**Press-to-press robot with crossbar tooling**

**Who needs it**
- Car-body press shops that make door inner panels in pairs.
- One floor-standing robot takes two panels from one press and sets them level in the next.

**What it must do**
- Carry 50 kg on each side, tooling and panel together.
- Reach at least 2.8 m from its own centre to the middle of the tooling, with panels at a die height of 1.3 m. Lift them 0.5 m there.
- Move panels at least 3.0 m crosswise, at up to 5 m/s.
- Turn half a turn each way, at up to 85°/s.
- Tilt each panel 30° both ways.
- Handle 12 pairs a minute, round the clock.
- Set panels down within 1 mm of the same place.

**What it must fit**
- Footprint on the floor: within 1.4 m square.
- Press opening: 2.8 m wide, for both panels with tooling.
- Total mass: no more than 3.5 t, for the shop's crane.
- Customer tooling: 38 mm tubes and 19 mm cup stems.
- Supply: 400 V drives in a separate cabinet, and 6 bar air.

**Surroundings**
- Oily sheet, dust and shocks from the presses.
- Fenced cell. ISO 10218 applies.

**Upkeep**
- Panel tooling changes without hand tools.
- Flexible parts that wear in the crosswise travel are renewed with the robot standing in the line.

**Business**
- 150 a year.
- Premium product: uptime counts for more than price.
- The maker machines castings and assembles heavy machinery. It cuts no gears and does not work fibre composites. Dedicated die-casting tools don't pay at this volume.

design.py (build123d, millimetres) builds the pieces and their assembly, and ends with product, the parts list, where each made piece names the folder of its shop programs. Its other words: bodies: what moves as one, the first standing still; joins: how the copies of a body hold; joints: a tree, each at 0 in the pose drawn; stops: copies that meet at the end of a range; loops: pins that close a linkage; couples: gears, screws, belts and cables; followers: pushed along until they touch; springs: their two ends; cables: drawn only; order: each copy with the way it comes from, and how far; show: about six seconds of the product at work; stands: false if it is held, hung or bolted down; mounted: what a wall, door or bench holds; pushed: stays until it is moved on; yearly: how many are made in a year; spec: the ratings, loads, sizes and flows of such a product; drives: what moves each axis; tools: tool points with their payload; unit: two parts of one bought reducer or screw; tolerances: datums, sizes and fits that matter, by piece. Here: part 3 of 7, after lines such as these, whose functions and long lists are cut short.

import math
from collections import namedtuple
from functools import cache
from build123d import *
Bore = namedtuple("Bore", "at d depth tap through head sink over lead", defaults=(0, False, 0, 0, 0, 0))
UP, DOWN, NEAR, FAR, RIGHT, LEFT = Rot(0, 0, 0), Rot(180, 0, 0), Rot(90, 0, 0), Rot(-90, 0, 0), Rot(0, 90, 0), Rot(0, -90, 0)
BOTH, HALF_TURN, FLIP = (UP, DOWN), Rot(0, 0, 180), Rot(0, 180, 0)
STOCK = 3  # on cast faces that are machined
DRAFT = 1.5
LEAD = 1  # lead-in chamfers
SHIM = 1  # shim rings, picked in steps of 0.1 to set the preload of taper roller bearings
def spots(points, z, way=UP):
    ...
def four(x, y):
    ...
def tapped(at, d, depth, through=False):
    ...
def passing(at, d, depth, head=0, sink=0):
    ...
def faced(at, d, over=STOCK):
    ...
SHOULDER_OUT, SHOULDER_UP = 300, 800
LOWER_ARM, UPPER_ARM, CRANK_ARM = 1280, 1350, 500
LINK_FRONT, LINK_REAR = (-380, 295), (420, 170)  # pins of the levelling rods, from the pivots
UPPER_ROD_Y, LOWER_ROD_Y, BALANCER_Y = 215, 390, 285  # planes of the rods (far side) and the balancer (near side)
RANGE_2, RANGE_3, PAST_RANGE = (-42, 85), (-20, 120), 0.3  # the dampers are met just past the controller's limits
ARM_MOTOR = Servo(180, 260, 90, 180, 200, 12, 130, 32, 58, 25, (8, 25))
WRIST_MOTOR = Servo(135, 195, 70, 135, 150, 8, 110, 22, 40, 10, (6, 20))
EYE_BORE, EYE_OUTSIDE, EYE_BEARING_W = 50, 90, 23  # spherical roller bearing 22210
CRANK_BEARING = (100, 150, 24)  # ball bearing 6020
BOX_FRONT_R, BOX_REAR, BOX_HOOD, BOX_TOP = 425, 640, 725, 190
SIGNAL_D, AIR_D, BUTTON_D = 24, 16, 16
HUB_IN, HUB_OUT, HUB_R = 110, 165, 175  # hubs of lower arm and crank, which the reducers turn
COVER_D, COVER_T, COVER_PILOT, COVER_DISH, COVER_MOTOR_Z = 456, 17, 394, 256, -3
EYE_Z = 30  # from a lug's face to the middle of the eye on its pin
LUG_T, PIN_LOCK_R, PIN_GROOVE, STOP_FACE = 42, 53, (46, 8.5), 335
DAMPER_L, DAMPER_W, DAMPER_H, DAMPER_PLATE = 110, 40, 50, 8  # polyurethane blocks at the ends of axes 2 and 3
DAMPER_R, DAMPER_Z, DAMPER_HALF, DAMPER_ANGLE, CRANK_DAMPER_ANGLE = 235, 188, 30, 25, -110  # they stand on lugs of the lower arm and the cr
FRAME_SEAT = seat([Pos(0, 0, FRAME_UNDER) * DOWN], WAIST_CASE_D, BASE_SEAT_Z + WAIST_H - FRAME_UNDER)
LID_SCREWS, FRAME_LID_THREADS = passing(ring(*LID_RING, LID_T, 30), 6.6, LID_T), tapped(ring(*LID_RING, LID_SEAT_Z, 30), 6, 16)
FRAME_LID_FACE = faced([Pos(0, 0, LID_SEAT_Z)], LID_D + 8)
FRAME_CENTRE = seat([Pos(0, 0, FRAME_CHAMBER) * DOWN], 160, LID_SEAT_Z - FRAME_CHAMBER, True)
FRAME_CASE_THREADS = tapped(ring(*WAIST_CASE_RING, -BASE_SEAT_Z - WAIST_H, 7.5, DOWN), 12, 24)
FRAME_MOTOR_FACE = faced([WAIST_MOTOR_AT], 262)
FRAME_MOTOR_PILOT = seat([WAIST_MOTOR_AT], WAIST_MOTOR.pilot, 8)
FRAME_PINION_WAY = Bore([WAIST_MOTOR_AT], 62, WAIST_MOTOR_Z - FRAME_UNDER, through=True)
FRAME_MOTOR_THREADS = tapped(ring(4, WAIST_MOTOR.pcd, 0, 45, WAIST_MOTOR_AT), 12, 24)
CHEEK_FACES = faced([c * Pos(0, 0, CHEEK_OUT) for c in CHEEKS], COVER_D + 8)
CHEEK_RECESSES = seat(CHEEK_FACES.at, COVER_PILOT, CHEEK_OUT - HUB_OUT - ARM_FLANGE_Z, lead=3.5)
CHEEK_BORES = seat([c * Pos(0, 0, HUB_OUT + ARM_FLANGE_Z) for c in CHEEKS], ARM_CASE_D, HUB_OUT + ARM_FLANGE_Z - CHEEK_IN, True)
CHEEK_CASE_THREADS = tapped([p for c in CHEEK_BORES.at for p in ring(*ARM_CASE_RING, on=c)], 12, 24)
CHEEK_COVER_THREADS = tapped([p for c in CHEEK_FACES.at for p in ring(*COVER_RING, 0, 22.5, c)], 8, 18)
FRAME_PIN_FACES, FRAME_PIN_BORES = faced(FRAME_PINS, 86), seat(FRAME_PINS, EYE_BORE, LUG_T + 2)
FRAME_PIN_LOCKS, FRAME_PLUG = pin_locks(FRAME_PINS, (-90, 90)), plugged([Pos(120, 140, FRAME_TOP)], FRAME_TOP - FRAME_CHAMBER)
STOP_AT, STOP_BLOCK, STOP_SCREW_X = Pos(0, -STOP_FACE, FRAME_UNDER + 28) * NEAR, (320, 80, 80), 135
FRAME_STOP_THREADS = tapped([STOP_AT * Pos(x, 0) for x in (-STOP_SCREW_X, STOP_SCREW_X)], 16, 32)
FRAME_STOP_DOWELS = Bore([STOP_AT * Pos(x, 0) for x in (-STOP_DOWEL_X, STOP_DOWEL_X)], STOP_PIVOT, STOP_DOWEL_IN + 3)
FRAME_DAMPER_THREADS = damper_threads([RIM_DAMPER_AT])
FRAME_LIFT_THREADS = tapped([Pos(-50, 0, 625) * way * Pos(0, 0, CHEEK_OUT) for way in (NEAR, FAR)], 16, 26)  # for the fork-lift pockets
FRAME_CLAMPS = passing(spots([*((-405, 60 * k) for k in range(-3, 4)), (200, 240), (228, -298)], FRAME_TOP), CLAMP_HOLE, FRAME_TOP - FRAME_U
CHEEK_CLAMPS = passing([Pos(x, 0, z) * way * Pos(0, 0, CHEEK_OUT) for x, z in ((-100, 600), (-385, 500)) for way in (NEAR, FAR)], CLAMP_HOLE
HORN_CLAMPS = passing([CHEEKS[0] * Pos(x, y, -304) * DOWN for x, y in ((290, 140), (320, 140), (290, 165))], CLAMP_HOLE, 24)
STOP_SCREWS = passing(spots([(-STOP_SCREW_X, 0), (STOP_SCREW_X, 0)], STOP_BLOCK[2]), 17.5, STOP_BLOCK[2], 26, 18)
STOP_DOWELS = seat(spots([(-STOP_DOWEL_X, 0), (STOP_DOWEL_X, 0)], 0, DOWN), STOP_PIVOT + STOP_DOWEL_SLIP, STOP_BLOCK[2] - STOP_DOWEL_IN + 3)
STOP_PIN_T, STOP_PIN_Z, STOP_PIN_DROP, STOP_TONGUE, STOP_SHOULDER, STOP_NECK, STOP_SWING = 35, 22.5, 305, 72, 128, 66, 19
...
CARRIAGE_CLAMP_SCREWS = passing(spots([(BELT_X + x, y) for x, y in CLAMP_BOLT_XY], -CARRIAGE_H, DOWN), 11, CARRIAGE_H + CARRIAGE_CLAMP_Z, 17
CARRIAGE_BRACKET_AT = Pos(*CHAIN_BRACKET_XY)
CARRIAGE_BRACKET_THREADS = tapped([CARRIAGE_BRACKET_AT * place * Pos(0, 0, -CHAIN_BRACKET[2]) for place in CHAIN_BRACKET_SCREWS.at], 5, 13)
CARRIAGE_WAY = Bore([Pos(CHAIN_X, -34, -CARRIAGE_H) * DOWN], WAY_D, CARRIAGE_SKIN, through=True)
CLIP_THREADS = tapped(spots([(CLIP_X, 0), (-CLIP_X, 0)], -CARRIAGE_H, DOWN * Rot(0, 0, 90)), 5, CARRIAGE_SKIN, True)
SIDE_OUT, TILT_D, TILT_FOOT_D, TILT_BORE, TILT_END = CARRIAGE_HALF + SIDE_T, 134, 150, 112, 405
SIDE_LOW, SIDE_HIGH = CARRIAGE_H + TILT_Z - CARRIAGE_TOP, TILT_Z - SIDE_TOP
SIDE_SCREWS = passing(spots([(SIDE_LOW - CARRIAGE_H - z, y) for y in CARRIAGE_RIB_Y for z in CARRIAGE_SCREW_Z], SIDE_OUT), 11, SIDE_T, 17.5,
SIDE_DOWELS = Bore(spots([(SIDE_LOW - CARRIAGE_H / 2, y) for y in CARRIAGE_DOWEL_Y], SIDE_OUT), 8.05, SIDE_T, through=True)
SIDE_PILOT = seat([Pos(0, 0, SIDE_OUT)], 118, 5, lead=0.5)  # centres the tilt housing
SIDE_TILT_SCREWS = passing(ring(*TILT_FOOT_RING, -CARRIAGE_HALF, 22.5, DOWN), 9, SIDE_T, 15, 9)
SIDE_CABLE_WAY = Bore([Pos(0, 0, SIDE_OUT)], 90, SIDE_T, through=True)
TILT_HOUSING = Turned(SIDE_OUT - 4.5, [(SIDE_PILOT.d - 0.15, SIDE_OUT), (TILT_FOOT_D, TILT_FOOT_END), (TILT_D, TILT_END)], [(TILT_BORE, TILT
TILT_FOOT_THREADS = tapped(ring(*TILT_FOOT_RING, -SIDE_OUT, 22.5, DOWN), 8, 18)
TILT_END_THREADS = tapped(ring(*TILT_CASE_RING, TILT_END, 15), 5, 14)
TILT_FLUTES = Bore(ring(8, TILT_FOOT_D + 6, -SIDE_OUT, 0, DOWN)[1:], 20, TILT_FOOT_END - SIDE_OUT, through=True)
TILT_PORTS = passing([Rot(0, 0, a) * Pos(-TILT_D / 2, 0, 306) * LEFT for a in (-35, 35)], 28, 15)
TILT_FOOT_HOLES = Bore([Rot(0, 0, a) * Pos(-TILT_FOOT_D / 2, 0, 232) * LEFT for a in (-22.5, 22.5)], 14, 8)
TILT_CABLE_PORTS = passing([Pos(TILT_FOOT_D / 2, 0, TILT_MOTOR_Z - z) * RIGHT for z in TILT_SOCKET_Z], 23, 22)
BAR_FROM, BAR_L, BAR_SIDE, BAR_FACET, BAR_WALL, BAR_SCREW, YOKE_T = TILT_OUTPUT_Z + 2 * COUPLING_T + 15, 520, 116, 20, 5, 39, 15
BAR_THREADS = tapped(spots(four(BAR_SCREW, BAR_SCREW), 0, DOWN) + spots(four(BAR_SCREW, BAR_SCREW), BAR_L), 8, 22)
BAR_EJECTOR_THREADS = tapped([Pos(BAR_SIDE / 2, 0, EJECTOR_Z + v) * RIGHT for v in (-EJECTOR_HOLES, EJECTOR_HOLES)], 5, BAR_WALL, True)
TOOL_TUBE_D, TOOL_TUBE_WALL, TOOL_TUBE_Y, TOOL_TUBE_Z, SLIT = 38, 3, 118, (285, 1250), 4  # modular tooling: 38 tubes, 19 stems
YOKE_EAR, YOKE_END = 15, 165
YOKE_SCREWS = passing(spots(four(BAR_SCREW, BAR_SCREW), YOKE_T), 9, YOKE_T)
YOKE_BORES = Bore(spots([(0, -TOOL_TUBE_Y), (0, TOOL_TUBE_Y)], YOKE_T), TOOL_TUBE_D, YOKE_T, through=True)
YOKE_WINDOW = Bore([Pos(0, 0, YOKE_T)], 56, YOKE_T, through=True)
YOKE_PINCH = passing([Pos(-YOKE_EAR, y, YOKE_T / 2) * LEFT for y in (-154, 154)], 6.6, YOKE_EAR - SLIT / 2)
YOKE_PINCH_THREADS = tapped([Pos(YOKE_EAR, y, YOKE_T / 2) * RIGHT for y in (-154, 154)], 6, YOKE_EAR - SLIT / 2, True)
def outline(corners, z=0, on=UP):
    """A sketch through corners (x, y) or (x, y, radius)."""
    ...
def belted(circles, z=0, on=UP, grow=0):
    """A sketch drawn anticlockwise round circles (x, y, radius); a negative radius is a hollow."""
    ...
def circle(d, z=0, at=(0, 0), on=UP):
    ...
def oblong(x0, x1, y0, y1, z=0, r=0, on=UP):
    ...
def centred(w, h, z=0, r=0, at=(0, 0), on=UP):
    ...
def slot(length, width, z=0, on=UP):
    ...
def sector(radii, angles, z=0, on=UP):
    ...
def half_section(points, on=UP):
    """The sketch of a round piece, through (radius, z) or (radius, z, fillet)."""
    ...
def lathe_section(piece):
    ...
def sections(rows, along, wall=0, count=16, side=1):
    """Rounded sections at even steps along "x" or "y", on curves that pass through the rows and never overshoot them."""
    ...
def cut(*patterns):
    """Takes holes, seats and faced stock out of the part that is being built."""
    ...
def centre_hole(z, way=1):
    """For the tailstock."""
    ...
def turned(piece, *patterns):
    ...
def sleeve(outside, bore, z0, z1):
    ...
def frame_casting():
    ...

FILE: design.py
def make_frame():
    with BuildPart() as frame:
        add(frame_casting())
        cut(FRAME_SEAT, FRAME_LID_FACE, FRAME_CENTRE, FRAME_LID_THREADS, FRAME_CASE_THREADS, FRAME_MOTOR_FACE, FRAME_MOTOR_PILOT, FRAME_PINION_WAY, FRAME_MOTOR_THREADS)
        cut(CHEEK_FACES, CHEEK_RECESSES, CHEEK_BORES, CHEEK_CASE_THREADS, CHEEK_COVER_THREADS, FRAME_PIN_FACES, FRAME_PIN_BORES)
        extrude(centred(STOP_BLOCK[0] + 10, 56, on=STOP_AT), STOCK, mode=Mode.SUBTRACT)
        cut(FRAME_STOP_THREADS, FRAME_STOP_DOWELS, FRAME_DAMPER_THREADS, FRAME_LIFT_THREADS, FRAME_PIN_LOCKS, FRAME_PLUG, FRAME_CLAMPS, CHEEK_CLAMPS, HORN_CLAMPS)
    return frame.part


def make_stop_block():
    length, height, depth = STOP_BLOCK
    with BuildPart() as block:
        extrude(centred(length, height), depth)
        extrude(centred(*STOP_SLOT[:2], 0, STOP_SLOT[3], on=STOP_SLOT_AT), -STOP_SLOT[2], mode=Mode.SUBTRACT)
        cut(STOP_SCREWS, STOP_PIVOT_HOLE, STOP_PIVOT_LOCK, STOP_DOWELS)
    return block.part


def stop_pin_face():
    tongue, shoulder, swing, corner = STOP_TONGUE / 2, STOP_SHOULDER / 2, math.radians(STOP_SWING), 4
    drop = (STOP_BLOCK[1] / 2 + corner + (shoulder - corner) * math.sin(swing)) / math.cos(swing) - corner  # so that a shoulder meets the block at the end of the swing
    half = [(tongue, tongue, tongue - 2), (tongue, -drop, 9), (shoulder, -drop, corner), (shoulder, -drop - 20, corner), (STOP_NECK / 2, -125, 40), (47, -STOP_PIN_DROP, 6)]
    return outline([(-x, y, r) for x, y, r in half] + half[::-1])


def make_stop_pin():
    """Hangs from the block and swings a little, so that axis 1 has its full turn. In a runaway its neck bends, and it is then replaced.

    Before its end could lift over the lug it has taken up 11 kJ; at full speed and reach, with the boom outward, the robot holds 9.1 kJ."""
    with BuildPart() as pin:
        extrude(stop_pin_face(), STOP_PIN_T)
        cut(STOP_PIN_HOLE)
    return pin.part


@cache
def gear_cover_casting():
    r, pilot, dish, bore = COVER_D / 2, COVER_PILOT / 2 + STOCK, COVER_DISH / 2, ARM_MOTOR.pilot / 2 - STOCK
    with BuildPart() as cover:
        revolve(half_section([(bore, -21), (146, -21, 4), (152, 0, 4), (182, 0, 3), (184, -8), (pilot - 0.3, -8), (pilot, -STOCK), (r - 0.1, -STOCK), (r, 0), (r - 1, COVER_T, 3),
                              (dish + 4, COVER_T, 3), (dish, COVER_MOTOR_Z + STOCK), (bore - 0.5, COVER_MOTOR_Z + STOCK)]), Axis.Z)
        for place in COVER_MOTOR_THREADS.at:  # bosses keep the threads out of the oil
            extrude(circle(34, -17, on=place), -11, taper=10)
    return cover.part


def make_gear_cover():
    with BuildPart() as cover:
        add(gear_cover_casting())
        add(sleeve(COVER_FACE.d, COVER_PILOT - 0.1, -10, 0), mode=Mode.SUBTRACT)
        cut(COVER_MOTOR_FACE, COVER_MOTOR_PILOT, COVER_MOTOR_THREADS, COVER_SCREWS, COVER_PLUGS)
    return cover.part


# ================================================================ lower arm, crank, counterweight
def heading(x, y, angle, z=0):
    """A place in a link's plane, with z along that angle."""
    return Pos(x, y, z) * Rot(0, 0, angle) * RIGHT


LOWER_GROMMETS = [heading(*ROOT_GROMMET, ROOT_GROMMET_Z), heading(*TOP_GROMMET)]


def grommet_seat(place, d):
    """Adds a collar with a round hole and free room at both ends to the wall that is being built."""
    extrude(circle(d + GROMMET_BOSS - GROMMET_D, on=place), GROMMET_T / 2, both=True)
    for way in BOTH:
        extrude(circle(d + 16, GROMMET_T / 2, on=place * way), 30, mode=Mode.SUBTRACT)
    extrude(circle(d, on=place), GROMMET_T / 2, both=True, mode=Mode.SUBTRACT)


def root_relief(wall):
    """Under the lower arm's root: room for the crank's barrel and hub."""
    return outline([(-HUB_IN - wall * 4, 0), (200, 0), (200, 235 + wall), (105, 187 + wall, 60), (40, 130 + wall, 60), (-HUB_IN - wall * 4, 130 + wall, 0 if wall else 18)], -300, RIGHT)


def elbow_relief(wall, z):
    """Between the ears: room for the upper arm."""
    return outline([(-200, 985 - wall), (-45, 1108 - wall, 60), (23 - wall, 1108 - wall, 20), (51 - wall, 1000 - wall), (200, 1000 - wall), (200, 1450), (-200, 1450)], z)


@cache
def lower_arm_casting():
    with BuildPart() as arm:
        loft(sections(LOWER_ROWS, "y"))
        extrude(root_relief(0), 600, mode=Mode.SUBTRACT)
        extrude(belted([(0, 0, HUB_R), (-88, 150, 100)], HUB_IN + 1), HUB_OUT - HUB_IN - 6)
        extrude(circle(2 * HUB_R - 2, HUB_IN), HUB_OUT - HUB_IN + STOCK)
        for ear in EARS:
            revolve(half_section([(0, 60), (EAR_R, 60), (EAR_R, EAR_OUT, 8), (EAR_BOSS / 2, EAR_OUT, 4), (EAR_BOSS / 2 - 1, EAR_FACE + STOCK), (0, EAR_FACE + STOCK)], ear), Axis(ear.position, (0, 0, 1)))
        extrude(elbow_relief(0, -EAR_IN), 2 * EAR_IN, mode=Mode.SUBTRACT)
        extrude(centred(2 * DAMPER_HALF, DAMPER_L, DAMPER_W / 2, 3, on=DAMPER_AT), -66)
        for place in FOLD_DAMPERS.at:
            extrude(circle(44, on=place), -45, taper=-4)
        extrude(circle(SIDE_BOSS_D, on=SIDE_BOSS_AT), SIDE_BOSS_H, taper=15)
        for place in OPEN_DAMPER_SEATS:
            extrude(centred(DAMPER_W, DAMPER_L, 0, 4, on=place), -64)
        with BuildPart(mode=Mode.SUBTRACT):  # the hollow
            loft(sections(LOWER_ROWS, "y", LOWER_WALL))
            extrude(root_relief(LOWER_WALL + 2), 600, mode=Mode.SUBTRACT)
            extrude(oblong(-300, 300, 0, 290, HUB_IN + 8), 100, mode=Mode.SUBTRACT)
            extrude(elbow_relief(LOWER_WALL + 4, -200), 400, mode=Mode.SUBTRACT)
        for place in LOWER_GROMMETS:
            grommet_seat(place, GROMMET_D)
        extrude(circle(HUB_LIP, HUB_IN - 1), 70, mode=Mode.SUBTRACT)
        extrude(circle(HUB_SEAT.d - 2 * STOCK, CRANK_BEARING_Z + STOCK), 60, mode=Mode.SUBTRACT)
        for ear in EARS:
            extrude(circle(EAR_SEAL_SEATS.d - 2 * STOCK, on=ear), 200, mode=Mode.SUBTRACT)
            extrude(circle(EAR_SEATS.d - 2 * STOCK, EAR_CUP + STOCK, on=ear), 100, mode=Mode.SUBTRACT)
    return arm.part

def make_lower_arm():
    with BuildPart() as arm:
        add(lower_arm_casting())
        cut(HUB_FACE, HUB_SEAT, HUB_THREADS, EAR_FACES, EAR_SEATS, EAR_SEAL_SEATS, LOWER_DAMPERS, FOLD_DAMPERS, LOWER_CLAMPS, EAR_CLAMPS)
    return arm.part


@cache
def crank_casting():
    journal = CRANK_BEARING[0] / 2 + STOCK
    with BuildPart() as crank:
        extrude(outline(CRANK_PROFILE, 1 - FORK_OUT), 2 * FORK_OUT - 2)
        extrude(outline([(0, -70), (200, -124, 90), (385, -42), (410, -42), (410, -90), (640, -90), (640, -12), (720, -12), (720, 130), (0, 130)], -FORK_IN), 2 * FORK_IN, mode=Mode.SUBTRACT)
        revolve(half_section([(0, -HUB_OUT - STOCK), (HUB_R - 1, -HUB_OUT - STOCK), (HUB_R, -HUB_IN, 6), (BARREL_D / 2, -HUB_IN, 10), (BARREL_D / 2, BARREL_END, 5), (58, BARREL_END, 4),
                              (57, CRANK_BEARING_Z + STOCK), (journal, CRANK_BEARING_Z + STOCK), (journal, CRANK_SPIGOT_END), (0, CRANK_SPIGOT_END)]), Axis.Z)
        for place in FORK_FACES.at:
            extrude(circle(FORK_BOSS, -2, on=place), 2 + STOCK)
        extrude(centred(2 * DAMPER_HALF, DAMPER_L, -DAMPER_W / 2, 3, on=CRANK_DAMPER_AT), DAMPER_Z + DAMPER_W / 2 - FORK_OUT + 6)
        # Cored
        revolve(half_section([(0, -180), (72, -180), (72, -142), (60, -142), (64, 66, 16), (28, 74, 10), (28, 160), (0, 160)]), Axis.Z, mode=Mode.SUBTRACT)
        extrude(circle(FORK_PIN_D - 2 * STOCK, -110, on=FORK_AT), 220, mode=Mode.SUBTRACT)
    return crank.part


def make_crank():
    with BuildPart() as crank:
        add(crank_casting())
        add(sleeve(122, CRANK_BEARING[0], CRANK_BEARING_Z, CRANK_SPIGOT_END), mode=Mode.SUBTRACT)
        extrude(oblong(CRANK_END, CRANK_END + 9, -100, 100, -FORK_OUT), 2 * FORK_OUT, mode=Mode.SUBTRACT)
        cut(CRANK_HUB_FACE, CRANK_PILOT, CRANK_HUB_THREADS, FORK_FACES, FORK_HEAD, FORK_NUT, FORK_BORES, FORK_THREADS, CRANK_DAMPERS, CRANK_END_THREADS, CRANK_DOWELS, CRANK_CLAMPS, CRANK_ARM_CLAMPS)
    return crank.part


def weight_body(wall):
    """The counterweight's form; with a wall, the room that its slots may take."""
    rows = [(-z, *rest) for z, *rest in WEIGHT_ROWS[::-1]] + WEIGHT_ROWS
    with BuildPart() as body:
        loft([outline([(x + 1.4 * wall, -64 - 1.5 * wall), (x + 88 + 1.4 * wall, low - wall), (WEIGHT_REAR, low - wall), (WEIGHT_REAR, rear - wall), (x + wall, front - wall)], z) for z, x, front, rear, low in rows], ruled=True)
        with BuildSketch(Plane.XY) as back:
            with BuildLine():
                arc = ThreePointArc((WEIGHT_AXIS + 494 - wall, -320), (WEIGHT_AXIS + 528 - wall, 10), (WEIGHT_AXIS + 520 - wall, 200))
                Polyline(arc @ 1, (WEIGHT_AXIS, 200), (WEIGHT_AXIS, -320), arc @ 0)
            make_face()
        revolve(axis=Axis((WEIGHT_AXIS, 0, 0), (0, 1, 0)), mode=Mode.INTERSECT)
        extrude(outline([(680, -8 - wall), (WEIGHT_REAR, 74 - wall), (WEIGHT_REAR, 220), (680, 220)], -WEIGHT_GROOVE), 2 * WEIGHT_GROOVE, mode=Mode.SUBTRACT)  # for the parallel rod
        floor = BOX_TOP + 7 - SHOULDER_UP - wall  # clears the base when the crank has squeezed its damper
        extrude(oblong(0, WEIGHT_REAR, floor - 100, floor, 0, 0, Rot(0, 0, 3 - RANGE_3[0])), 400, both=True, mode=Mode.SUBTRACT)
    return body.part


@cache
def counterweight_casting():
    low, high, half = WEIGHT_FACE
    with BuildPart() as weight:
        add(weight_body(0))
        for way in (1, -1):  # a rib in each flank
            extrude(outline([(708, -30), (950, 50), (950, 102, 10), (708, 15, 10)], way * 155), 8, both=True)
        for z0, z1, top in ((-half, -WEIGHT_GROOVE - 1, high), (WEIGHT_GROOVE + 1, half, high), (-half, half, -12)):
            extrude(oblong(CRANK_END - STOCK, CRANK_END + 8, low + 2, top, z0), z1 - z0)
        with BuildPart(mode=Mode.SUBTRACT):  # slots from below keep the sections even
            for k in range(-4, 5):
                extrude(oblong(700, WEIGHT_REAR, -330, 200, k * WEIGHT_BOLT_Z - WEIGHT_SLOT / 2 + 3), WEIGHT_SLOT - 6)
            add(weight_body(WEIGHT_WALL - 3), mode=Mode.INTERSECT)
        for _, z in WEIGHT_DOWEL_YZ:  # the key reaches the bolts from behind
            extrude(slot(WEIGHT_BOLT_Y[1] - WEIGHT_BOLT_Y[0] + WEIGHT_SLOT, WEIGHT_SLOT, CRANK_END + WEIGHT_WALL, Pos(0, 5, z) * RIGHT * Rot(0, 0, 90)), 300, mode=Mode.SUBTRACT)
    return weight.part


def make_counterweight():
    low, high, half = WEIGHT_FACE
    with BuildPart() as weight:
        add(counterweight_casting())
        extrude(oblong(CRANK_END - STOCK, CRANK_END, low, high + 2, -half), 2 * half, mode=Mode.SUBTRACT)
        cut(WEIGHT_BOLTS, WEIGHT_DOWELS)
    return weight.part


@cache
def parallel_rod_casting():
    with BuildPart() as rod:
        extrude(oblong(-ROD_DEPTH / 2, ROD_DEPTH / 2, 0, LOWER_ARM), ROD_HALF - 4, both=True, taper=DRAFT)
        for way in (1, -1):
            extrude(slot(LOWER_ARM - 2 * FORK_R - 40, ROD_DEPTH - 2 * ROD_FLANGE - 8, way * ROD_WEB / 2, Pos(0, LOWER_ARM / 2) * Rot(0, 0, 90)), way * ROD_HALF, taper=-6, mode=Mode.SUBTRACT)
        for x, y in ROD_ENDS:
            revolve(half_section([(0, -ROD_HALF - STOCK), (FORK_R - 1.2, -ROD_HALF - STOCK), (FORK_R, 0), (FORK_R - 1.2, ROD_HALF, 3), (0, ROD_HALF)], Pos(x, y)), Axis((x, y, 0), (0, 0, 1)))
            extrude(circle(EYE_LIP, -60, (x, y)), 120, mode=Mode.SUBTRACT)
    return rod.part


def make_parallel_rod():
    with BuildPart() as rod:
        add(parallel_rod_casting())
        cut(PARALLEL_FACES, PARALLEL_SEATS, PARALLEL_LIPS, PARALLEL_CLAMPS)
    return rod.part


def make_fork_pin():
    with BuildPart() as pin:
        revolve(lathe_section(FORK_PIN), Axis.Z)
        revolve(centre_hole(FORK_PIN.start), Axis.Z, mode=Mode.SUBTRACT)
        cut(FORK_PIN_SCREWS)
    return pin.part


def make_fork_sleeve():
    return turned(FORK_SLEEVE)


# ================================================================ upper arm, link and rods
def retractor_window(on=UP):
    return slot(110, 40, 0, on * Pos(RETRACTOR_INLET + 15, -RETRACTOR_LEG))


@cache
def upper_arm_casting():
    with BuildPart() as arm:
        loft(sections(UPPER_ROWS, "x", count=28))
        extrude(circle(2 * FORK_R, -89, on=FORK_AT), 178)
        for place in FORK_FACES.at:
            extrude(circle(FORK_BOSS, -8, on=place), 8 + STOCK)
        for xy in TRAY_SCREW_XY:
            extrude(circle(26, TRAY_Z, xy), -36, taper=-5)
        for place in RETRACTOR_THREADS.at:
            extrude(circle(26, on=place), -32, taper=-5)
        for way in BOTH:
            for xy in TIP_BOSS_XY:
                extrude(circle(20, 64, on=Pos(*xy) * way), -20, taper=-10)
        extrude(outline([(368, 95), (380, 134, 6), (425, 107, 4), (425, 70)]), 35, both=True)  # the pad behind the dark plate
        with BuildPart(mode=Mode.SUBTRACT):  # the hollow
            loft(sections(UPPER_ROWS, "x", UPPER_WALL, 28))
            extrude(outline([(45 - UPPER_ARM, -100), (262, -100), (262, -14), (405, 40), (405, 350), (45 - UPPER_ARM, 350)], -100), 200, mode=Mode.INTERSECT)
            for xy in TRAY_SCREW_XY:
                extrude(circle(26, 100, xy), -32, mode=Mode.SUBTRACT)
            for place in RETRACTOR_THREADS.at:
                extrude(circle(26, 3, on=place), -32, mode=Mode.SUBTRACT)
        extrude(oblong(*ELBOW_WINDOW[:2], -ELBOW_WINDOW[2] / 2, ELBOW_WINDOW[2] / 2, 0, 30, NEAR), 90, both=True, mode=Mode.SUBTRACT)
        extrude(circle(ELBOW_BOSS, -ELBOW_HALF), 2 * ELBOW_HALF)
        extrude(circle(ELBOW_FACES.d - 4), ELBOW_HALF + STOCK, both=True)
        extrude(circle(TIP_D, -TIP_HALF - STOCK, (-UPPER_ARM, 0)), 2 * (TIP_HALF + STOCK))
        extrude(outline([(275, -100), (600, -100), (600, 200), (425, 200), (425, 32, 10), (275, -24)], -FORK_IN), 2 * FORK_IN, mode=Mode.SUBTRACT)  # the fork
        for x, y in SIDE_WINDOW_XY:  # windows in the far side
            extrude(slot(220, 70, -40, Pos(x, y) * Rot(0, 0, TRAY_SLOPE)), -70, mode=Mode.SUBTRACT)
        extrude(retractor_window(RETRACTOR_AT), -60, mode=Mode.SUBTRACT)
        for place in UPPER_HARNESS_THREADS.at:
            extrude(circle(22, on=place), -16)
        grommet_seat(heading(*TIP_GROMMET), SMALL_GROMMET_D)
        extrude(circle(36, 60, TRAY_CABLE_XY), 40, mode=Mode.SUBTRACT)
        extrude(circle(ELBOW_SEATS.d - 2 * STOCK), 100, both=True, mode=Mode.SUBTRACT)
        extrude(circle(TIP_SEATS.d - 8, -130, (-UPPER_ARM, 0)), 260, mode=Mode.SUBTRACT)
        extrude(circle(FORK_PIN_D - 2 * STOCK, -110, on=FORK_AT), 220, mode=Mode.SUBTRACT)
    return arm.part


def make_upper_arm():
    with BuildPart() as arm:
        add(upper_arm_casting())
        cut(ELBOW_FACES, ELBOW_SEATS, TIP_FACES, TIP_SEATS, FORK_FACES, FORK_HEAD, FORK_NUT, FORK_BORES, FORK_THREADS, UPPER_TRAY_THREADS, RETRACTOR_THREADS, UPPER_HARNESS_THREADS, UPPER_CLAMPS)
    return arm.part


TRAY_BEND = Pos(*TRAY_BEND_AT) * Rot(0, 0, TRAY_SLOPE)  # x along the bend, where its radius begins
TRAY_THREADS = tapped(spots([(BRACKET_X + u, BRACKET_Y + v) for u, v in BRACKET_SCREW_XY], TRAY_T), 4, TRAY_T, True)


def tray_outline(tab=(), z=0):
    """The dark plate's outline, with the corners of a tab along the bend."""
    corners = [(TRAY_BEND * Pos(x, y)).position for x, y in ((TRAY_FLANGE[0], -14), *tab, (0, -14))]
    return outline(TRAY_OUTLINE + [(p.X, p.Y) for p in corners] + TRAY_NOSE, z)


def tray_face(flange):
    """The dark plate's flat side, with so much of its flange unrolled."""
    with BuildSketch() as face:
        add(tray_outline([(TRAY_FLANGE[0], flange), (0, flange)]))
        for xy, length, width in TRAY_SLOTS:
            add(slot(length, width, 0, Pos(*xy) * Rot(0, 0, TRAY_SLOPE)), mode=Mode.SUBTRACT)
        add([circle(9, 0, xy) for xy in (*TRAY_SCREW_XY, TRAY_SPARE_XY)] + [circle(TRAY_CABLE_D, 0, TRAY_CABLE_XY)], mode=Mode.SUBTRACT)
    return face.sketch


def bend_section(t, leg, on):
    """A right-angled bend of inside radius t and the leg behind it: the sheet lies from y = 0 to t and comes from -x, the leg runs to -y."""
    return outline([(-1, 0), (t, 0, t), (t, -leg), (2 * t, -leg), (2 * t, t, 2 * t), (-1, t)], 0, on)


def make_cable_plate():
    with BuildPart() as plate:
        extrude(tray_face(0), TRAY_T, (0, 0, 1))
        extrude(bend_section(TRAY_T, TRAY_FLANGE[1], TRAY_BEND * Plane.YZ.location), TRAY_FLANGE[0])
        cut(TRAY_THREADS)
    return plate.part


def make_socket_bracket():
    """Its foot lies on z = 0; the leg with the sockets stands at x = 0."""
    t = BRACKET_T
    with BuildPart() as bracket:
        extrude(outline([(BRACKET_FOOT, 0), (BRACKET_FOOT, t), (t, t, t), (t, BRACKET_OUT), (0, BRACKET_OUT), (0, 0, 2 * t)], -BRACKET_H / 2, NEAR), BRACKET_H)
        cut(passing(spots(BRACKET_SCREW_XY, t), 4.5, t), passing([Pos(0, y, z) * LEFT for y, z in BRACKET_SOCKETS], SIGNAL_D + 0.4, t))
    return bracket.part


def make_elbow_shaft():
    across, z0, z1 = SHAFT_FLATS
    with BuildPart() as shaft:
        revolve(lathe_section(ELBOW_SHAFT), Axis.Z)
        revolve(centre_hole(ELBOW_SHAFT.outside[-1][1], -1), Axis.Z, mode=Mode.SUBTRACT)
        for way in (1, -1):
            extrude(centred(20, 140, z0, 0, (way * (across / 2 + 10), 0)), z1 - z0, mode=Mode.SUBTRACT)
    return shaft.part


def make_elbow_sleeve():
    return turned(ELBOW_SLEEVE)


def make_elbow_spacer():
    return turned(ELBOW_SPACER)


@cache
def link_casting():
    with BuildPart() as link:
        loft([belted(LINK_CIRCLES, -LINK_OUT), belted(LINK_CIRCLES, -LINK_IN, grow=-1.3)], ruled=True)
        for corners in LINK_POCKETS:
            extrude(outline([(x, y, 6) for x, y in corners], 1 - LINK_IN), LINK_IN - LINK_OUT + LINK_WEB - 1, taper=3, mode=Mode.SUBTRACT)
        revolve(half_section([(0, -LINK_OUT - STOCK), (LINK_HUB_D / 2 - 0.2, -LINK_OUT - STOCK), (LINK_HUB_D / 2, -LINK_OUT), (LINK_HUB_D / 2 - 3, -LINK_HUB_IN, 5), (0, -LINK_HUB_IN)]), Axis.Z)
        extrude(circle(82, on=LINK_PINS[0]), STOCK, taper=5)
        extrude(circle(88, -LINK_OUT, LINK_REAR), LINK_OUT - LOWER_ROD_Y + EYE_Z - STOCK, taper=DRAFT + 1)
        extrude(circle(LINK_BORE.d - 2 * STOCK, -180), -130, mode=Mode.SUBTRACT)
        for xy in (LINK_FRONT, LINK_REAR):
            extrude(circle(EYE_BORE - 2 * STOCK, -230, xy), -150, mode=Mode.SUBTRACT)
    return link.part


def make_link():
    with BuildPart() as link:
        add(link_casting())
        cut(LINK_FACE, LINK_OUTER_SEAT, LINK_INNER_SEAT, LINK_BORE, LINK_CAP_THREADS, LINK_PIN_FACES, LINK_PIN_BORES, LINK_PIN_LOCKS, LINK_CLAMPS)
    return link.part


def make_link_cap():
    return turned(LINK_CAP, LINK_CAP_SCREWS)


def make_rod_pin():
    d, width = PIN_GROOVE
    with BuildPart() as pin:
        revolve(lathe_section(ROD_PIN), Axis.Z)
        add(sleeve(EYE_COLLAR, d, -(LUG_T + width) / 2, (width - LUG_T) / 2), mode=Mode.SUBTRACT)
    return pin.part


def make_eye_spacer():
    return turned(EYE_SPACER)


@cache
def rod_eye_casting():
    end = EYE_NECK + STOCK
    with BuildPart() as eye:
        revolve(half_section([(0, -EYE_HALF), (EYE_R - 0.7, -EYE_HALF, 3), (EYE_R, 0), (EYE_R - 0.7, EYE_HALF + STOCK), (0, EYE_HALF + STOCK)]), Axis.Z)
        revolve(half_section([(0, 40), (21, 40), (21, 62, 20), (EYE_NECK_D / 2, 90, 20), (EYE_NECK_D / 2, end), (0, end)], FAR), Axis.Y)
        extrude(outline([(end, 0), (end - 1, -35), (end + 5, 0), (end - 1, 35)], 0, Plane.YZ.location), 40, both=True, mode=Mode.SUBTRACT)  # draft
        extrude(circle(EYE_LIP - 2 * STOCK, -40), 80, mode=Mode.SUBTRACT)
    return eye.part


def make_rod_eye():
    with BuildPart() as eye:
        add(rod_eye_casting())
        cut(EYE_FACE, EYE_SEAT, EYE_LIP_BORE, faced(EYE_SOCKET.at, EYE_NECK_D + 4), EYE_SOCKET)
    return eye.part


def make_upper_rod_tube():
    return sleeve(TUBE_D, TUBE_D - 2 * TUBE_WALL, TUBE_START, UPPER_ARM - TUBE_START)


def make_lower_rod_tube():
    return sleeve(TUBE_D, TUBE_D - 2 * TUBE_WALL, TUBE_START, LOWER_ARM - TUBE_START)


# ================================================================ balancer
def balancer_eye_face(z=0):
    return belted([(0, 0, EYE_R), (EYE_R - 6, BALANCER_FOOT - 6, 6), (6 - EYE_R, BALANCER_FOOT - 6, 6)], z)


def make_balancer_eye():
    with BuildPart() as eye:
        extrude(balancer_eye_face(-EYE_HALF), 2 * EYE_HALF)
        cut(EYE_SEAT, EYE_LIP_BORE, BALANCER_EYE_THREAD)
    return eye.part


def make_balancer_tube():
    return turned(BALANCER_TUBE)


def make_balancer_bottom():
    return turned(BALANCER_BOTTOM, UNLOADING_THREADS)


def make_balancer_cap():
    return turned(BALANCER_CAP)


def make_spring_guide():
    return sleeve(SPRING_PILOT, SPRING_PILOT - 2 * GUIDE_WALL, *GUIDE_Z)


def make_balancer_rod():
    return turned(BALANCER_ROD)


def make_spring_seat():
    return turned(SPRING_SEAT, SEAT_VENTS)


def make_outer_spring():
    return sleeve(OUTER_SPRING[0], OUTER_SPRING[0] - 2 * OUTER_SPRING[1], 0, SPRING_TO - SPRING_FROM)


def make_inner_spring():
    return sleeve(INNER_SPRING[0], INNER_SPRING[0] - 2 * INNER_SPRING[1], 0, SPRING_TO - SPRING_FROM)


# ================================================================ wrist
@cache
def wrist_housing_casting():
    r, axis = WRIST_RING_D / 2, Axis(WRIST_REDUCER_AT.position, (0, 1, 0))
    under, top = WRIST_FLANGE_Z - STOCK, WRIST_MOTOR_Z + STOCK
    with BuildPart() as wrist:
        loft(sections(WRIST_ARM_ROWS, "x", count=8))
        loft(sections([(x, y0 + 3, y1, z0 + 3, z1 - 3, c) for x, y0, y1, z0, z1, c in WRIST_ARM_ROWS[2:]], "x", count=5, side=-1))
        loft(sections(HORN_ROWS, "y", count=10))
        extrude(circle(104, on=HORN_PIN[0]), -LUG_T - 2)
        extrude(circle(82, on=HORN_PIN[0]), STOCK)
        for xy in HORN_BOSS_XY:
            extrude(circle(22, -114, xy), -26, taper=-8)
        extrude(circle(30, on=RING_THREADS.at[0]), -25, taper=-4)
        for place, depth in zip(TRUMPET_THREADS.at, (70, 55)):
            extrude(circle(TRUMPET_STEM[1], on=place), -depth, taper=-2)
        extrude(circle(24, on=Pos(-74, 8, 146) * FAR), 26, taper=10)  # a stud on the near arm
        extrude(outline([(-185, -160), (-118, -98, 8), (-140, -72, 8), (-200, -125)], -132), 264)  # the rib between the arms
        revolve(half_section([(0, under), (r, under), (r - 1, WRIST_MOTOR_Z - 4, 10), (90, WRIST_MOTOR_Z - 2), (89, top), (0, top)], WRIST_REDUCER_AT), axis)
        for way in BOTH:
            extrude(circle(TIP_D, WRIST_HUB_IN, on=way), WRIST_HUB_OUT - WRIST_HUB_IN + STOCK)
            extrude(circle(WRIST_SEAL_SEATS.d - 2 * STOCK, 100, on=way), 120, mode=Mode.SUBTRACT)
            extrude(circle(WRIST_SEATS.d - 2 * STOCK, WRIST_CUP - SHIM + STOCK, on=way), 80, mode=Mode.SUBTRACT)
        case, pilot, floor = WRIST_CASE_D / 2 - STOCK, WRIST_MOTOR.pilot / 2 - STOCK, WRIST_FLANGE_Z + WRIST_CASE_SEAT.depth - STOCK
        revolve(half_section([(0, 40), (case, 40), (case, floor), (pilot, floor), (pilot, 130), (0, 130)], WRIST_REDUCER_AT), axis, mode=Mode.SUBTRACT)
        extrude(circle(184, top, on=WRIST_REDUCER_AT), 60, mode=Mode.SUBTRACT)
        extrude(circle(EYE_BORE - 2 * STOCK, 10, on=HORN_PIN[0]), -LUG_T - 8, mode=Mode.SUBTRACT)
    return wrist.part

def make_wrist_housing():
    with BuildPart() as wrist:
        add(wrist_housing_casting())
        cut(WRIST_HUB_FACES, WRIST_SEATS, WRIST_SEAL_SEATS, WRIST_CAP_THREADS, HORN_FACE, HORN_BORE, HORN_PIN_LOCK, WRIST_UNDER, WRIST_CASE_SEAT, WRIST_CASE_THREADS)
        cut(WRIST_MOTOR_FACE, WRIST_MOTOR_PILOT, WRIST_MOTOR_THREADS, WRIST_PLUGS, WRIST_LEVEL, WRIST_LEVEL_WAY, RING_THREADS, TRUMPET_THREADS, WRIST_RIB_CLAMPS, WRIST_ARM_CLAMPS)
    return wrist.part


def make_wrist_shaft():
    return turned(WRIST_SHAFT)


def make_wrist_cap():
    return turned(WRIST_CAP, WRIST_CAP_SCREWS)


def make_turning_disc():
    return turned(DISC, DISC_SCREWS, DISC_THREADS, DISC_DOWEL)


def flare(low, high, wall=FLARE_WALL, on=UP):
    """The section of a wall that flares from a throat at z = 0, between two angles; 90 is a mouth that opens flat upward."""
    return sector((FLARE_R - wall, FLARE_R), (180 - high, 180 - low), 0, on * NEAR * Pos(RING_D / 2 + FLARE_R, 0))


def flare_room(wall):
    """The room inside a flare that opens both ways, with so much of its wall."""
    mouth = RING_D / 2 + FLARE_R
    with BuildPart() as room:
        with BuildSketch(Plane.XZ):
            Rectangle(mouth, 2 * FLARE_R + 2, align=(Align.MIN, Align.CENTER))
            with Locations((mouth, 0)):
                Circle(FLARE_R - wall, mode=Mode.SUBTRACT)
        revolve(axis=Axis.Z)
    return room.part


def make_cable_trumpet():
    """Opens all round below; above, a saddle takes the lines from the guide ring."""
    width, height = TRUMPET_STEM
    with BuildPart() as trumpet:
        extrude(slot(2 * TRUMPET_SCREWS.at[1].position.X + height, height, -RING_OUT, FAR), TRUMPET_FOOT_T)
        extrude(centred(width, height, -RING_OUT, 4, on=FAR), RING_OUT - 10)
        add(flare_room(FLARE_WALL / 2), mode=Mode.SUBTRACT)
        revolve(flare(-90, 25), Axis.Z)
        revolve(flare(25, 90, on=Rot(0, 0, -50)), Axis.Z, 100)
        cut(TRUMPET_SCREWS)
    return trumpet.part


def make_wear_ring():
    outside, height = WEAR_RING
    with BuildPart() as band:
        add(sleeve(outside, WRIST_FLANGE_D + 0.4, WRIST_FLANGE_Z - height, WRIST_FLANGE_Z))
        for place in (WRIST_DRAIN_AT, DISC_NIPPLE_AT):  # ports for the drain plug and the grease nipple
            extrude(circle(WEAR_RING_PORT, on=place), outside - WRIST_FLANGE_D, both=True, mode=Mode.SUBTRACT)
    return band.part


def make_cable_funnel():
    """Stands on the rear box's lid, on the same four screws. It is hollow underneath, and what runs into it drains by a notch at each end."""
    (w, depth, _), throat, t = REAR_BOX.size, Pos(ENTRY_X, 0), FLARE_WALL
    with BuildPart() as funnel:
        extrude(centred(w, depth, 0, 6), FUNNEL_H)
        with BuildPart(mode=Mode.SUBTRACT):
            extrude(centred(w - 2 * t, depth - 2 * t), FUNNEL_H - t)
            add(throat * flare_room(t), mode=Mode.SUBTRACT)
            for xy in REAR_LID_XY:
                extrude(centred(16, 16, 0, 4, xy), FUNNEL_H, mode=Mode.SUBTRACT)
        add(throat * flare_room(0), mode=Mode.SUBTRACT)
        extrude(circle(ENTRY_D + 10, on=throat), t, mode=Mode.SUBTRACT)
        extrude(centred(w, 12), t, mode=Mode.SUBTRACT)
        cut(FUNNEL_SCREWS)
    return funnel.part


# ================================================================ boom
def make_boom_adapter():
    with BuildPart() as adapter:
        revolve(lathe_section(BOOM_ADAPTER), Axis.Z)
        extrude(centred(*PINION_WINDOW, 0, 9, (RACK_X, 0)), -ADAPTER_T, mode=Mode.SUBTRACT)
        extrude(centred(*PINION_RELIEF[:2], -ADAPTER_T, 9, (RACK_X, 0)), PINION_RELIEF[2], mode=Mode.SUBTRACT)
        cut(FLANGE_SCREWS, FLANGE_DOWEL, HEAD_SCREWS, ADAPTER_DOWELS)
    return adapter.part


def block_pad(g, x, y, z):
    """The face that a guide block lies on."""
    return centred(g.block[0], g.block[2], z, 0, (x, y))


def striker(z):
    """The bar that carries a belt clamp; the shock absorbers meet its ends."""
    return oblong(*STRIKER_X, -STRIKER_HALF, STRIKER_HALF, z)


@cache
def head_casting():
    """Two girders carry the beam's guide blocks; gussets and a thick drum lead their moment to the adapter. It houses the pinion."""
    g, r, bore, under = HEAD_GUIDE, HEAD_DRUM / 2, HEAD_DRUM_BORE / 2, HEAD_TOP - HEAD_SKIN
    girder, (gusset_in, gusset_out, gusset_end), pad = RAIL_X - g.block[0] / 2, HEAD_GUSSET, GEARBOX_SIDE + 10
    shoulder = HEAD_HALF - RAIL_X - g.block[0] / 2 + SEAT_STOCK
    with BuildPart() as head:
        extrude(oblong(-HEAD_HALF, HEAD_HALF, *HEAD_Y, under, 20), HEAD_SKIN)
        for way in (1, -1):
            extrude(centred(HEAD_HALF - girder, 2 * g.y + g.block[1], HEAD_UNDER + 2, 0, (way * (HEAD_HALF + girder) / 2, 0)), under - HEAD_UNDER - 2)
            gusset = [(-gusset_end, HEAD_TOP), (gusset_end, HEAD_TOP), (pad / 2, -ADAPTER_T - 1, 30), (-pad / 2, -ADAPTER_T - 1, 30)]
            extrude(outline(gusset, way * gusset_in, Plane.YZ.location), way * (gusset_out - gusset_in))
            extrude(oblong(ABSORBER_X - 35, ABSORBER_X + 39, *sorted((way * 244, way * 400)), under, 12), HEAD_SKIN, mode=Mode.SUBTRACT)  # for the end plates' ears
        revolve(half_section([(bore, HEAD_UNDER + 4), (r, HEAD_UNDER + 4), (r, under), (r + 13, under), (r + 13, HEAD_TOP), (r, HEAD_TOP, 12), (r, STOCK - ADAPTER_T), (bore, STOCK - ADAPTER_T),
                              (bore, HEAD_TOP, 5), (bore - 6, HEAD_TOP), (bore - 6, under), (bore, under)]), Axis.Z)
        extrude(centred(pad, pad, DRIVE_FACE + STOCK, 6, on=DRIVE_AT), -DRIVE_WALL - STOCK)
        # Underneath and inside
        for x, y in four(RAIL_X, g.y):
            extrude(block_pad(g, x, y, HEAD_UNDER + 2), -2 - STOCK)
        for y in (-g.y, g.y):
            extrude(centred(shoulder, g.block[2], HEAD_UNDER + 2, 0, (HEAD_HALF - shoulder / 2, y)), -2 - BLOCK_SHOULDER)
        extrude(striker(under), HEAD_CLAMP_Z - STOCK - under)
        extrude(centred(*CHAIN_BRACKET[:2], under, 4, CHAIN_BRACKET_XY), HEAD_CHAIN_Z - STOCK - under)
        extrude(oblong(RACK_BACK - 8, DRIVE_FACE - DRIVE_WALL, -PINION_WAY, PINION_WAY, HEAD_UNDER, 4), -HEAD_UNDER, mode=Mode.SUBTRACT)
        extrude(circle(GEARBOX_PILOT - 2 * STOCK, DRIVE_FACE - DRIVE_WALL, on=DRIVE_AT), DRIVE_WALL + STOCK, mode=Mode.SUBTRACT)
        extrude(oblong(*WAY_DOWN, under, 10), HEAD_SKIN, mode=Mode.SUBTRACT)
        extrude(centred(*WAY_SLOT, bore - 10, 8, (0, WAY_Z), NEAR), r - bore + 20, mode=Mode.SUBTRACT)
    return head.part


def make_head():
    with BuildPart() as head:
        add(head_casting())
        add(sleeve(HEAD_DRUM + 2, HEAD_DRUM_BORE - 2, -ADAPTER_T, STOCK - ADAPTER_T), mode=Mode.SUBTRACT)
        for x, y in four(RAIL_X, HEAD_GUIDE.y):
            extrude(block_pad(HEAD_GUIDE, x, y, HEAD_UNDER), -BLOCK_SHOULDER, mode=Mode.SUBTRACT)
        extrude(striker(HEAD_CLAMP_Z), -STOCK, mode=Mode.SUBTRACT)
        extrude(centred(*CHAIN_BRACKET[:2], on=HEAD_BRACKET_AT), STOCK, mode=Mode.SUBTRACT)
        cut(HEAD_BLOCK_SCREWS, HEAD_CLAMP_SCREWS, HEAD_BRACKET_THREADS, HEAD_THREADS, HEAD_DOWELS, HEAD_DRIVE_FACE, HEAD_DRIVE_THREADS, HEAD_MESH_THREAD, HEAD_BOX_THREADS)
        mouth, pilot = (slot(GEARBOX_PILOT + MESH_TRAVEL + 2 * lead, GEARBOX_PILOT + 2 * lead, lead - LEAD, HEAD_DRIVE_FACE.at[0]) for lead in (LEAD, 0))
        loft([mouth, pilot], ruled=True, mode=Mode.SUBTRACT)
        extrude(pilot, LEAD - DRIVE_WALL - 0.5, mode=Mode.SUBTRACT)
    return head.part


def beam_profile():
    """Outline and voids of the beam as extruded: pads with stock under rails and rack, guides for the chain."""
    w, h, inner, wall = BEAM_W / 2, BEAM_H / 2, BEAM_H / 2 - BEAM_WALL, TROUGH_WALL
    top, bottom, left, right = HEAD_GUIDE.seat + RAIL_SHOULDER, -CARRIAGE_GUIDE.seat - RAIL_SHOULDER, CHAIN_X - CHAIN_W / 2 - TROUGH_PLAY, CHAIN_X + CHAIN_W / 2 + TROUGH_PLAY
    rack, rib, lip, floor = RACK_SEAT + SEAT_STOCK, RACK_SEAT + RIB_H, -h - CHAIN_H - 0.5, -h - TROUGH_DEPTH
    upper = [(w, top), (BEAM_PAD, top), (BEAM_PAD, h), (RACK_BACK + RACK_W, h), (RACK_BACK + RACK_W, rack), (RACK_BACK + SEAT_STOCK, rack), (RACK_BACK + SEAT_STOCK, rib), (right, rib), (right, h),
             (left, h), (left, h + RIB_H), (left - wall, h + RIB_H), (left - wall, h), (-BEAM_PAD, h), (-BEAM_PAD, top), (-w, top)]
    trough = [(-wall, -h), (-wall, floor), (TROUGH_LIP, floor), (TROUGH_LIP, lip), (0, lip), (0, -h)]
    lower = [(-w, bottom), (-BEAM_PAD, bottom), (-BEAM_PAD, -h), *((left + x, z) for x, z in trough), *((right - x, z) for x, z in trough[::-1]), (BEAM_PAD, -h), (BEAM_PAD, bottom), (w, bottom)]
    flank = [(BEAM_PAD + 3, -inner), (BEAM_PAD + 3, -PAD_UNDER), (w - BEAM_WALL, -PAD_UNDER), (w - BEAM_WALL, PAD_UNDER), (BEAM_PAD + 3, PAD_UNDER), (BEAM_PAD + 3, inner)]
    under_rack = [(RACK_BACK + RACK_W - BEAM_WALL, inner), (RACK_BACK + RACK_W - BEAM_WALL, RACK_SEAT - 7), (right + BEAM_WALL, RACK_SEAT - 7), (right + BEAM_WALL, -inner)]
    voids = [flank + under_rack, [(-x, z) for x, z in flank] + [(left - BEAM_WALL, inner), (left - BEAM_WALL, -inner)], [(left, -inner), (right, -inner), (right, inner), (left, inner)]]
    return [(x, z, 1) for x, z in upper + lower], [[(x, z, 1) for x, z in void] for void in voids]


def beam_notch(way, z):
    return oblong(-NOTCH_HALF, NOTCH_HALF, *sorted((way * (BEAM_L / 2 - NOTCH_L), way * (BEAM_L / 2 + 2 * NOTCH_R))), z, NOTCH_R)


def make_beam():
    outer, voids = beam_profile()
    with BuildPart() as beam:
        extrude(outline(outer, 0, NEAR), BEAM_L / 2, both=True)
        for void in voids:
            extrude(outline(void, 0, NEAR), BEAM_L / 2, both=True, mode=Mode.SUBTRACT)
        for place in RAIL_PADS:
            extrude(centred(SEAT_W, BEAM_L, on=place), RAIL_SHOULDER, mode=Mode.SUBTRACT)
        extrude(centred(RACK_W + 2, BEAM_L, RACK_SEAT, 0, (RACK_X + 1, 0)), RIB_H, mode=Mode.SUBTRACT)
        for way in (1, -1):
            extrude(beam_notch(way, 0), BEAM_H, both=True, mode=Mode.SUBTRACT)
        cut(UPPER_RAIL_THREADS, LOWER_RAIL_THREADS, BEAM_RACK_THREADS, BEAM_END_THREADS)
    return beam.part


def end_plate_face(z=0):
    """An ear above and below carries a shock absorber."""
    w, h, ear = BEAM_W / 2, HEAD_GUIDE.seat - 0.5, 32
    half = [(w, h, 3), (CHAIN_X, h, 20), (ABSORBER_X + 20, ABSORBER_Y + ear, 30), (ABSORBER_X - ear, ABSORBER_Y + ear, 30), (ABSORBER_X - ear, h, 9), (-w, h, 3)]
    return outline(half + [(x, -y, r) for x, y, r in half[::-1]], z)


def make_end_plate():
    with BuildPart() as plate:
        extrude(end_plate_face(), END_T)
        cut(END_SCREWS, END_LUG_SCREWS, END_DRAW_SCREWS, *END_ABSORBERS)
    return plate.part


def lug_face(z=0):
    return outline([(-LUG_H / 2, -LUG_END, 20), (LUG_H / 2, -LUG_END, 20), (LUG_H / 2, AXLE_IN), (-LUG_H / 2, AXLE_IN)], z)


def lug_slot(z):
    return slot(AXLE_D + TAKE_UP, AXLE_D + 0.1, z, Rot(0, 0, 90))


def make_axle_lug():
    with BuildPart() as lug:
        extrude(lug_face(-LUG_W / 2), LUG_W)
        extrude(lug_slot(-LUG_W / 2), LUG_W, mode=Mode.SUBTRACT)
        cut(LUG_THREADS, LUG_DRAW_HOLE)
    return lug.part


def make_axle():
    d, width = CIRCLIP_GROOVE
    with BuildPart() as axle:
        revolve(lathe_section(AXLE), Axis.Z)
        revolve(centre_hole(-AXLE.start, -1), Axis.Z, mode=Mode.SUBTRACT)
        add([place * sleeve(AXLE_D + 1, d, 0, width) for place in CIRCLIP_SEATS], mode=Mode.SUBTRACT)
        cut(AXLE_THREADS)
    return axle.part


def make_belt_clamp():
    """Hangs from z = 0; the belt lies in its groove."""
    with BuildPart() as clamp:
        extrude(centred(CLAMP_W, CLAMP_BODY_L), -CLAMP_H)
        extrude(centred(BELT_W + 1, CLAMP_BODY_L, -CLAMP_H), BELT_T - BELT_SQUEEZE, mode=Mode.SUBTRACT)
        cut(CLAMP_HOLES, CLAMP_BOLT_THREADS)
    return clamp.part


def toothed_plate(t):
    """The belt's teeth lie in its grooves."""
    width, depth = CLAMP_GROOVE
    with BuildPart() as plate:
        extrude(centred(CLAMP_W, CLAMP_L), t)
        for y in CLAMP_GROOVE_Y:
            extrude(centred(CLAMP_W, width, t, 0, (0, y)), -depth, mode=Mode.SUBTRACT)
    return plate.part


def make_clamp_plate():
    with BuildPart() as plate:
        add(toothed_plate(CLAMP_PLATE_T))
        cut(CLAMP_THREADS)
    return plate.part


def make_middle_plate():
    """Takes the teeth of one end of the belt, and squeezes the back of the other."""
    with BuildPart() as plate:
        add(toothed_plate(MIDDLE_PLATE_T))
        extrude(centred(BELT_W + 1, CLAMP_L), BELT_T - BELT_SQUEEZE, mode=Mode.SUBTRACT)
        cut(MIDDLE_PLATE_HOLES)
    return plate.part


def carriage_seat(way, z):
    """The strip that one rail's blocks lie on; away from the datum side it runs out over the edge."""
    inner, outer = (RAIL_X + side * CARRIAGE_GUIDE.block[0] / 2 for side in (-1, 1))
    return oblong(*((inner, outer) if way > 0 else (-CARRIAGE_HALF - 2 * STOCK, -inner)), -CARRIAGE_L / 2, CARRIAGE_L / 2, z)


@cache
def carriage_casting():
    """A tray with deep edges and cross ribs."""
    g, half, floor = CARRIAGE_GUIDE, CARRIAGE_HALF + STOCK, CARRIAGE_SKIN - CARRIAGE_H
    with BuildPart() as tray:
        extrude(centred(2 * half, CARRIAGE_L, -CARRIAGE_H), CARRIAGE_H + BLOCK_SHOULDER)
        extrude(oblong(-half, RAIL_X + g.block[0] / 2 - SEAT_STOCK, -CARRIAGE_L / 2, CARRIAGE_L / 2, STOCK), BLOCK_SHOULDER, mode=Mode.SUBTRACT)
        extrude(centred(2 * (CARRIAGE_HALF - CARRIAGE_WALL), CARRIAGE_L, floor), CARRIAGE_H, mode=Mode.SUBTRACT)
        for x, y in four(RAIL_X, g.y):
            extrude(block_pad(g, x, y, floor), STOCK - floor)
        for y in CARRIAGE_RIB_Y:
            extrude(centred(2 * CARRIAGE_HALF, CARRIAGE_RIB, floor, 0, (0, y)), -2 - floor)
        extrude(striker(floor), CARRIAGE_CLAMP_Z + STOCK - floor)
        extrude(centred(*CHAIN_BRACKET[:2], floor, 4, CHAIN_BRACKET_XY), STOCK - floor)
    return tray.part


def make_carriage_plate():
    with BuildPart() as plate:
        add(carriage_casting())
        for way, edge in zip((-1, 1), CARRIAGE_EDGES):
            extrude(carriage_seat(way, 0), BLOCK_SHOULDER, mode=Mode.SUBTRACT)
            extrude(centred(3 * CARRIAGE_H, CARRIAGE_L, on=edge), STOCK, mode=Mode.SUBTRACT)
        extrude(striker(CARRIAGE_CLAMP_Z), STOCK, mode=Mode.SUBTRACT)
        extrude(centred(*CHAIN_BRACKET[:2], on=CARRIAGE_BRACKET_AT), STOCK, mode=Mode.SUBTRACT)
        cut(CARRIAGE_BLOCK_SCREWS, CARRIAGE_CLAMP_SCREWS, CARRIAGE_BRACKET_THREADS, CARRIAGE_THREADS, CARRIAGE_DOWELS, CARRIAGE_WAY, CLIP_THREADS)
    return plate.part


def carriage_side_face(z=0):
    half = CARRIAGE_L / 2
    return outline([(SIDE_LOW, -half + 15, 5), (SIDE_LOW, half - 15, 5), (20, half - 15, 30), (SIDE_HIGH, half, 6), (SIDE_HIGH, -half, 6), (20, -half + 15, 30)], z)


SIDE_WINDOWS = Bore(spots([(15, -135), (15, 135)], SIDE_OUT), 56, SIDE_T, through=True)


def make_carriage_side():
    with BuildPart() as side:
        extrude(carriage_side_face(CARRIAGE_HALF), SIDE_T)
        cut(SIDE_SCREWS, SIDE_DOWELS, SIDE_PILOT, SIDE_TILT_SCREWS, SIDE_CABLE_WAY, SIDE_WINDOWS)
    return side.part


# ================================================================ tilt modules and tools
def make_tilt_housing():
    return turned(TILT_HOUSING, TILT_FOOT_THREADS, TILT_END_THREADS, TILT_FLUTES, TILT_PORTS, TILT_FOOT_HOLES, TILT_CABLE_PORTS)


def crossbar_profile():
    """A square tube with faceted corners, and a boss in each for the end screws."""
    a, inner, boss = BAR_SIDE / 2, BAR_SIDE / 2 - BAR_WALL, BAR_SCREW - 8
    quarters = [(a, a - BAR_FACET, 3), (a - BAR_FACET, a, 3)], [(inner, boss, 3), (boss, boss, 6), (boss, inner, 3)]
    outer, void = ([(x * c - y * s, x * s + y * c, r) for c, s in ((1, 0), (0, 1), (-1, 0), (0, -1)) for x, y, r in quarter] for quarter in quarters)
    return outer, [void]


def make_crossbar():
    outer, voids = crossbar_profile()
    with BuildPart() as bar:
        extrude(outline(outer), BAR_L)
        extrude(outline(voids[0]), BAR_L, mode=Mode.SUBTRACT)
        cut(BAR_THREADS, BAR_EJECTOR_THREADS)
    return bar.part


def yoke_face(z=0):
    y, a = TOOL_TUBE_Y, BAR_SIDE / 2 + 5
    half = [(a, a - BAR_FACET, 10), (24, 84, 20), (34, y, 36), (YOKE_EAR, y + 27, 7), (YOKE_EAR, YOKE_END, 3)]
    half += [(-x, v, r) for x, v, r in half[::-1]]
    return outline(half + [(-x, -v, r) for x, v, r in half], z)


def make_tube_yoke():
    with BuildPart() as yoke:
        extrude(yoke_face(), YOKE_T)
        for way in (1, -1):
            extrude(centred(SLIT, 50, 0, 0, (0, way * (TOOL_TUBE_Y + 25))), YOKE_T, mode=Mode.SUBTRACT)
        cut(YOKE_SCREWS, YOKE_BORES, YOKE_WINDOW, YOKE_PINCH, YOKE_PINCH_THREADS)
    return yoke.part
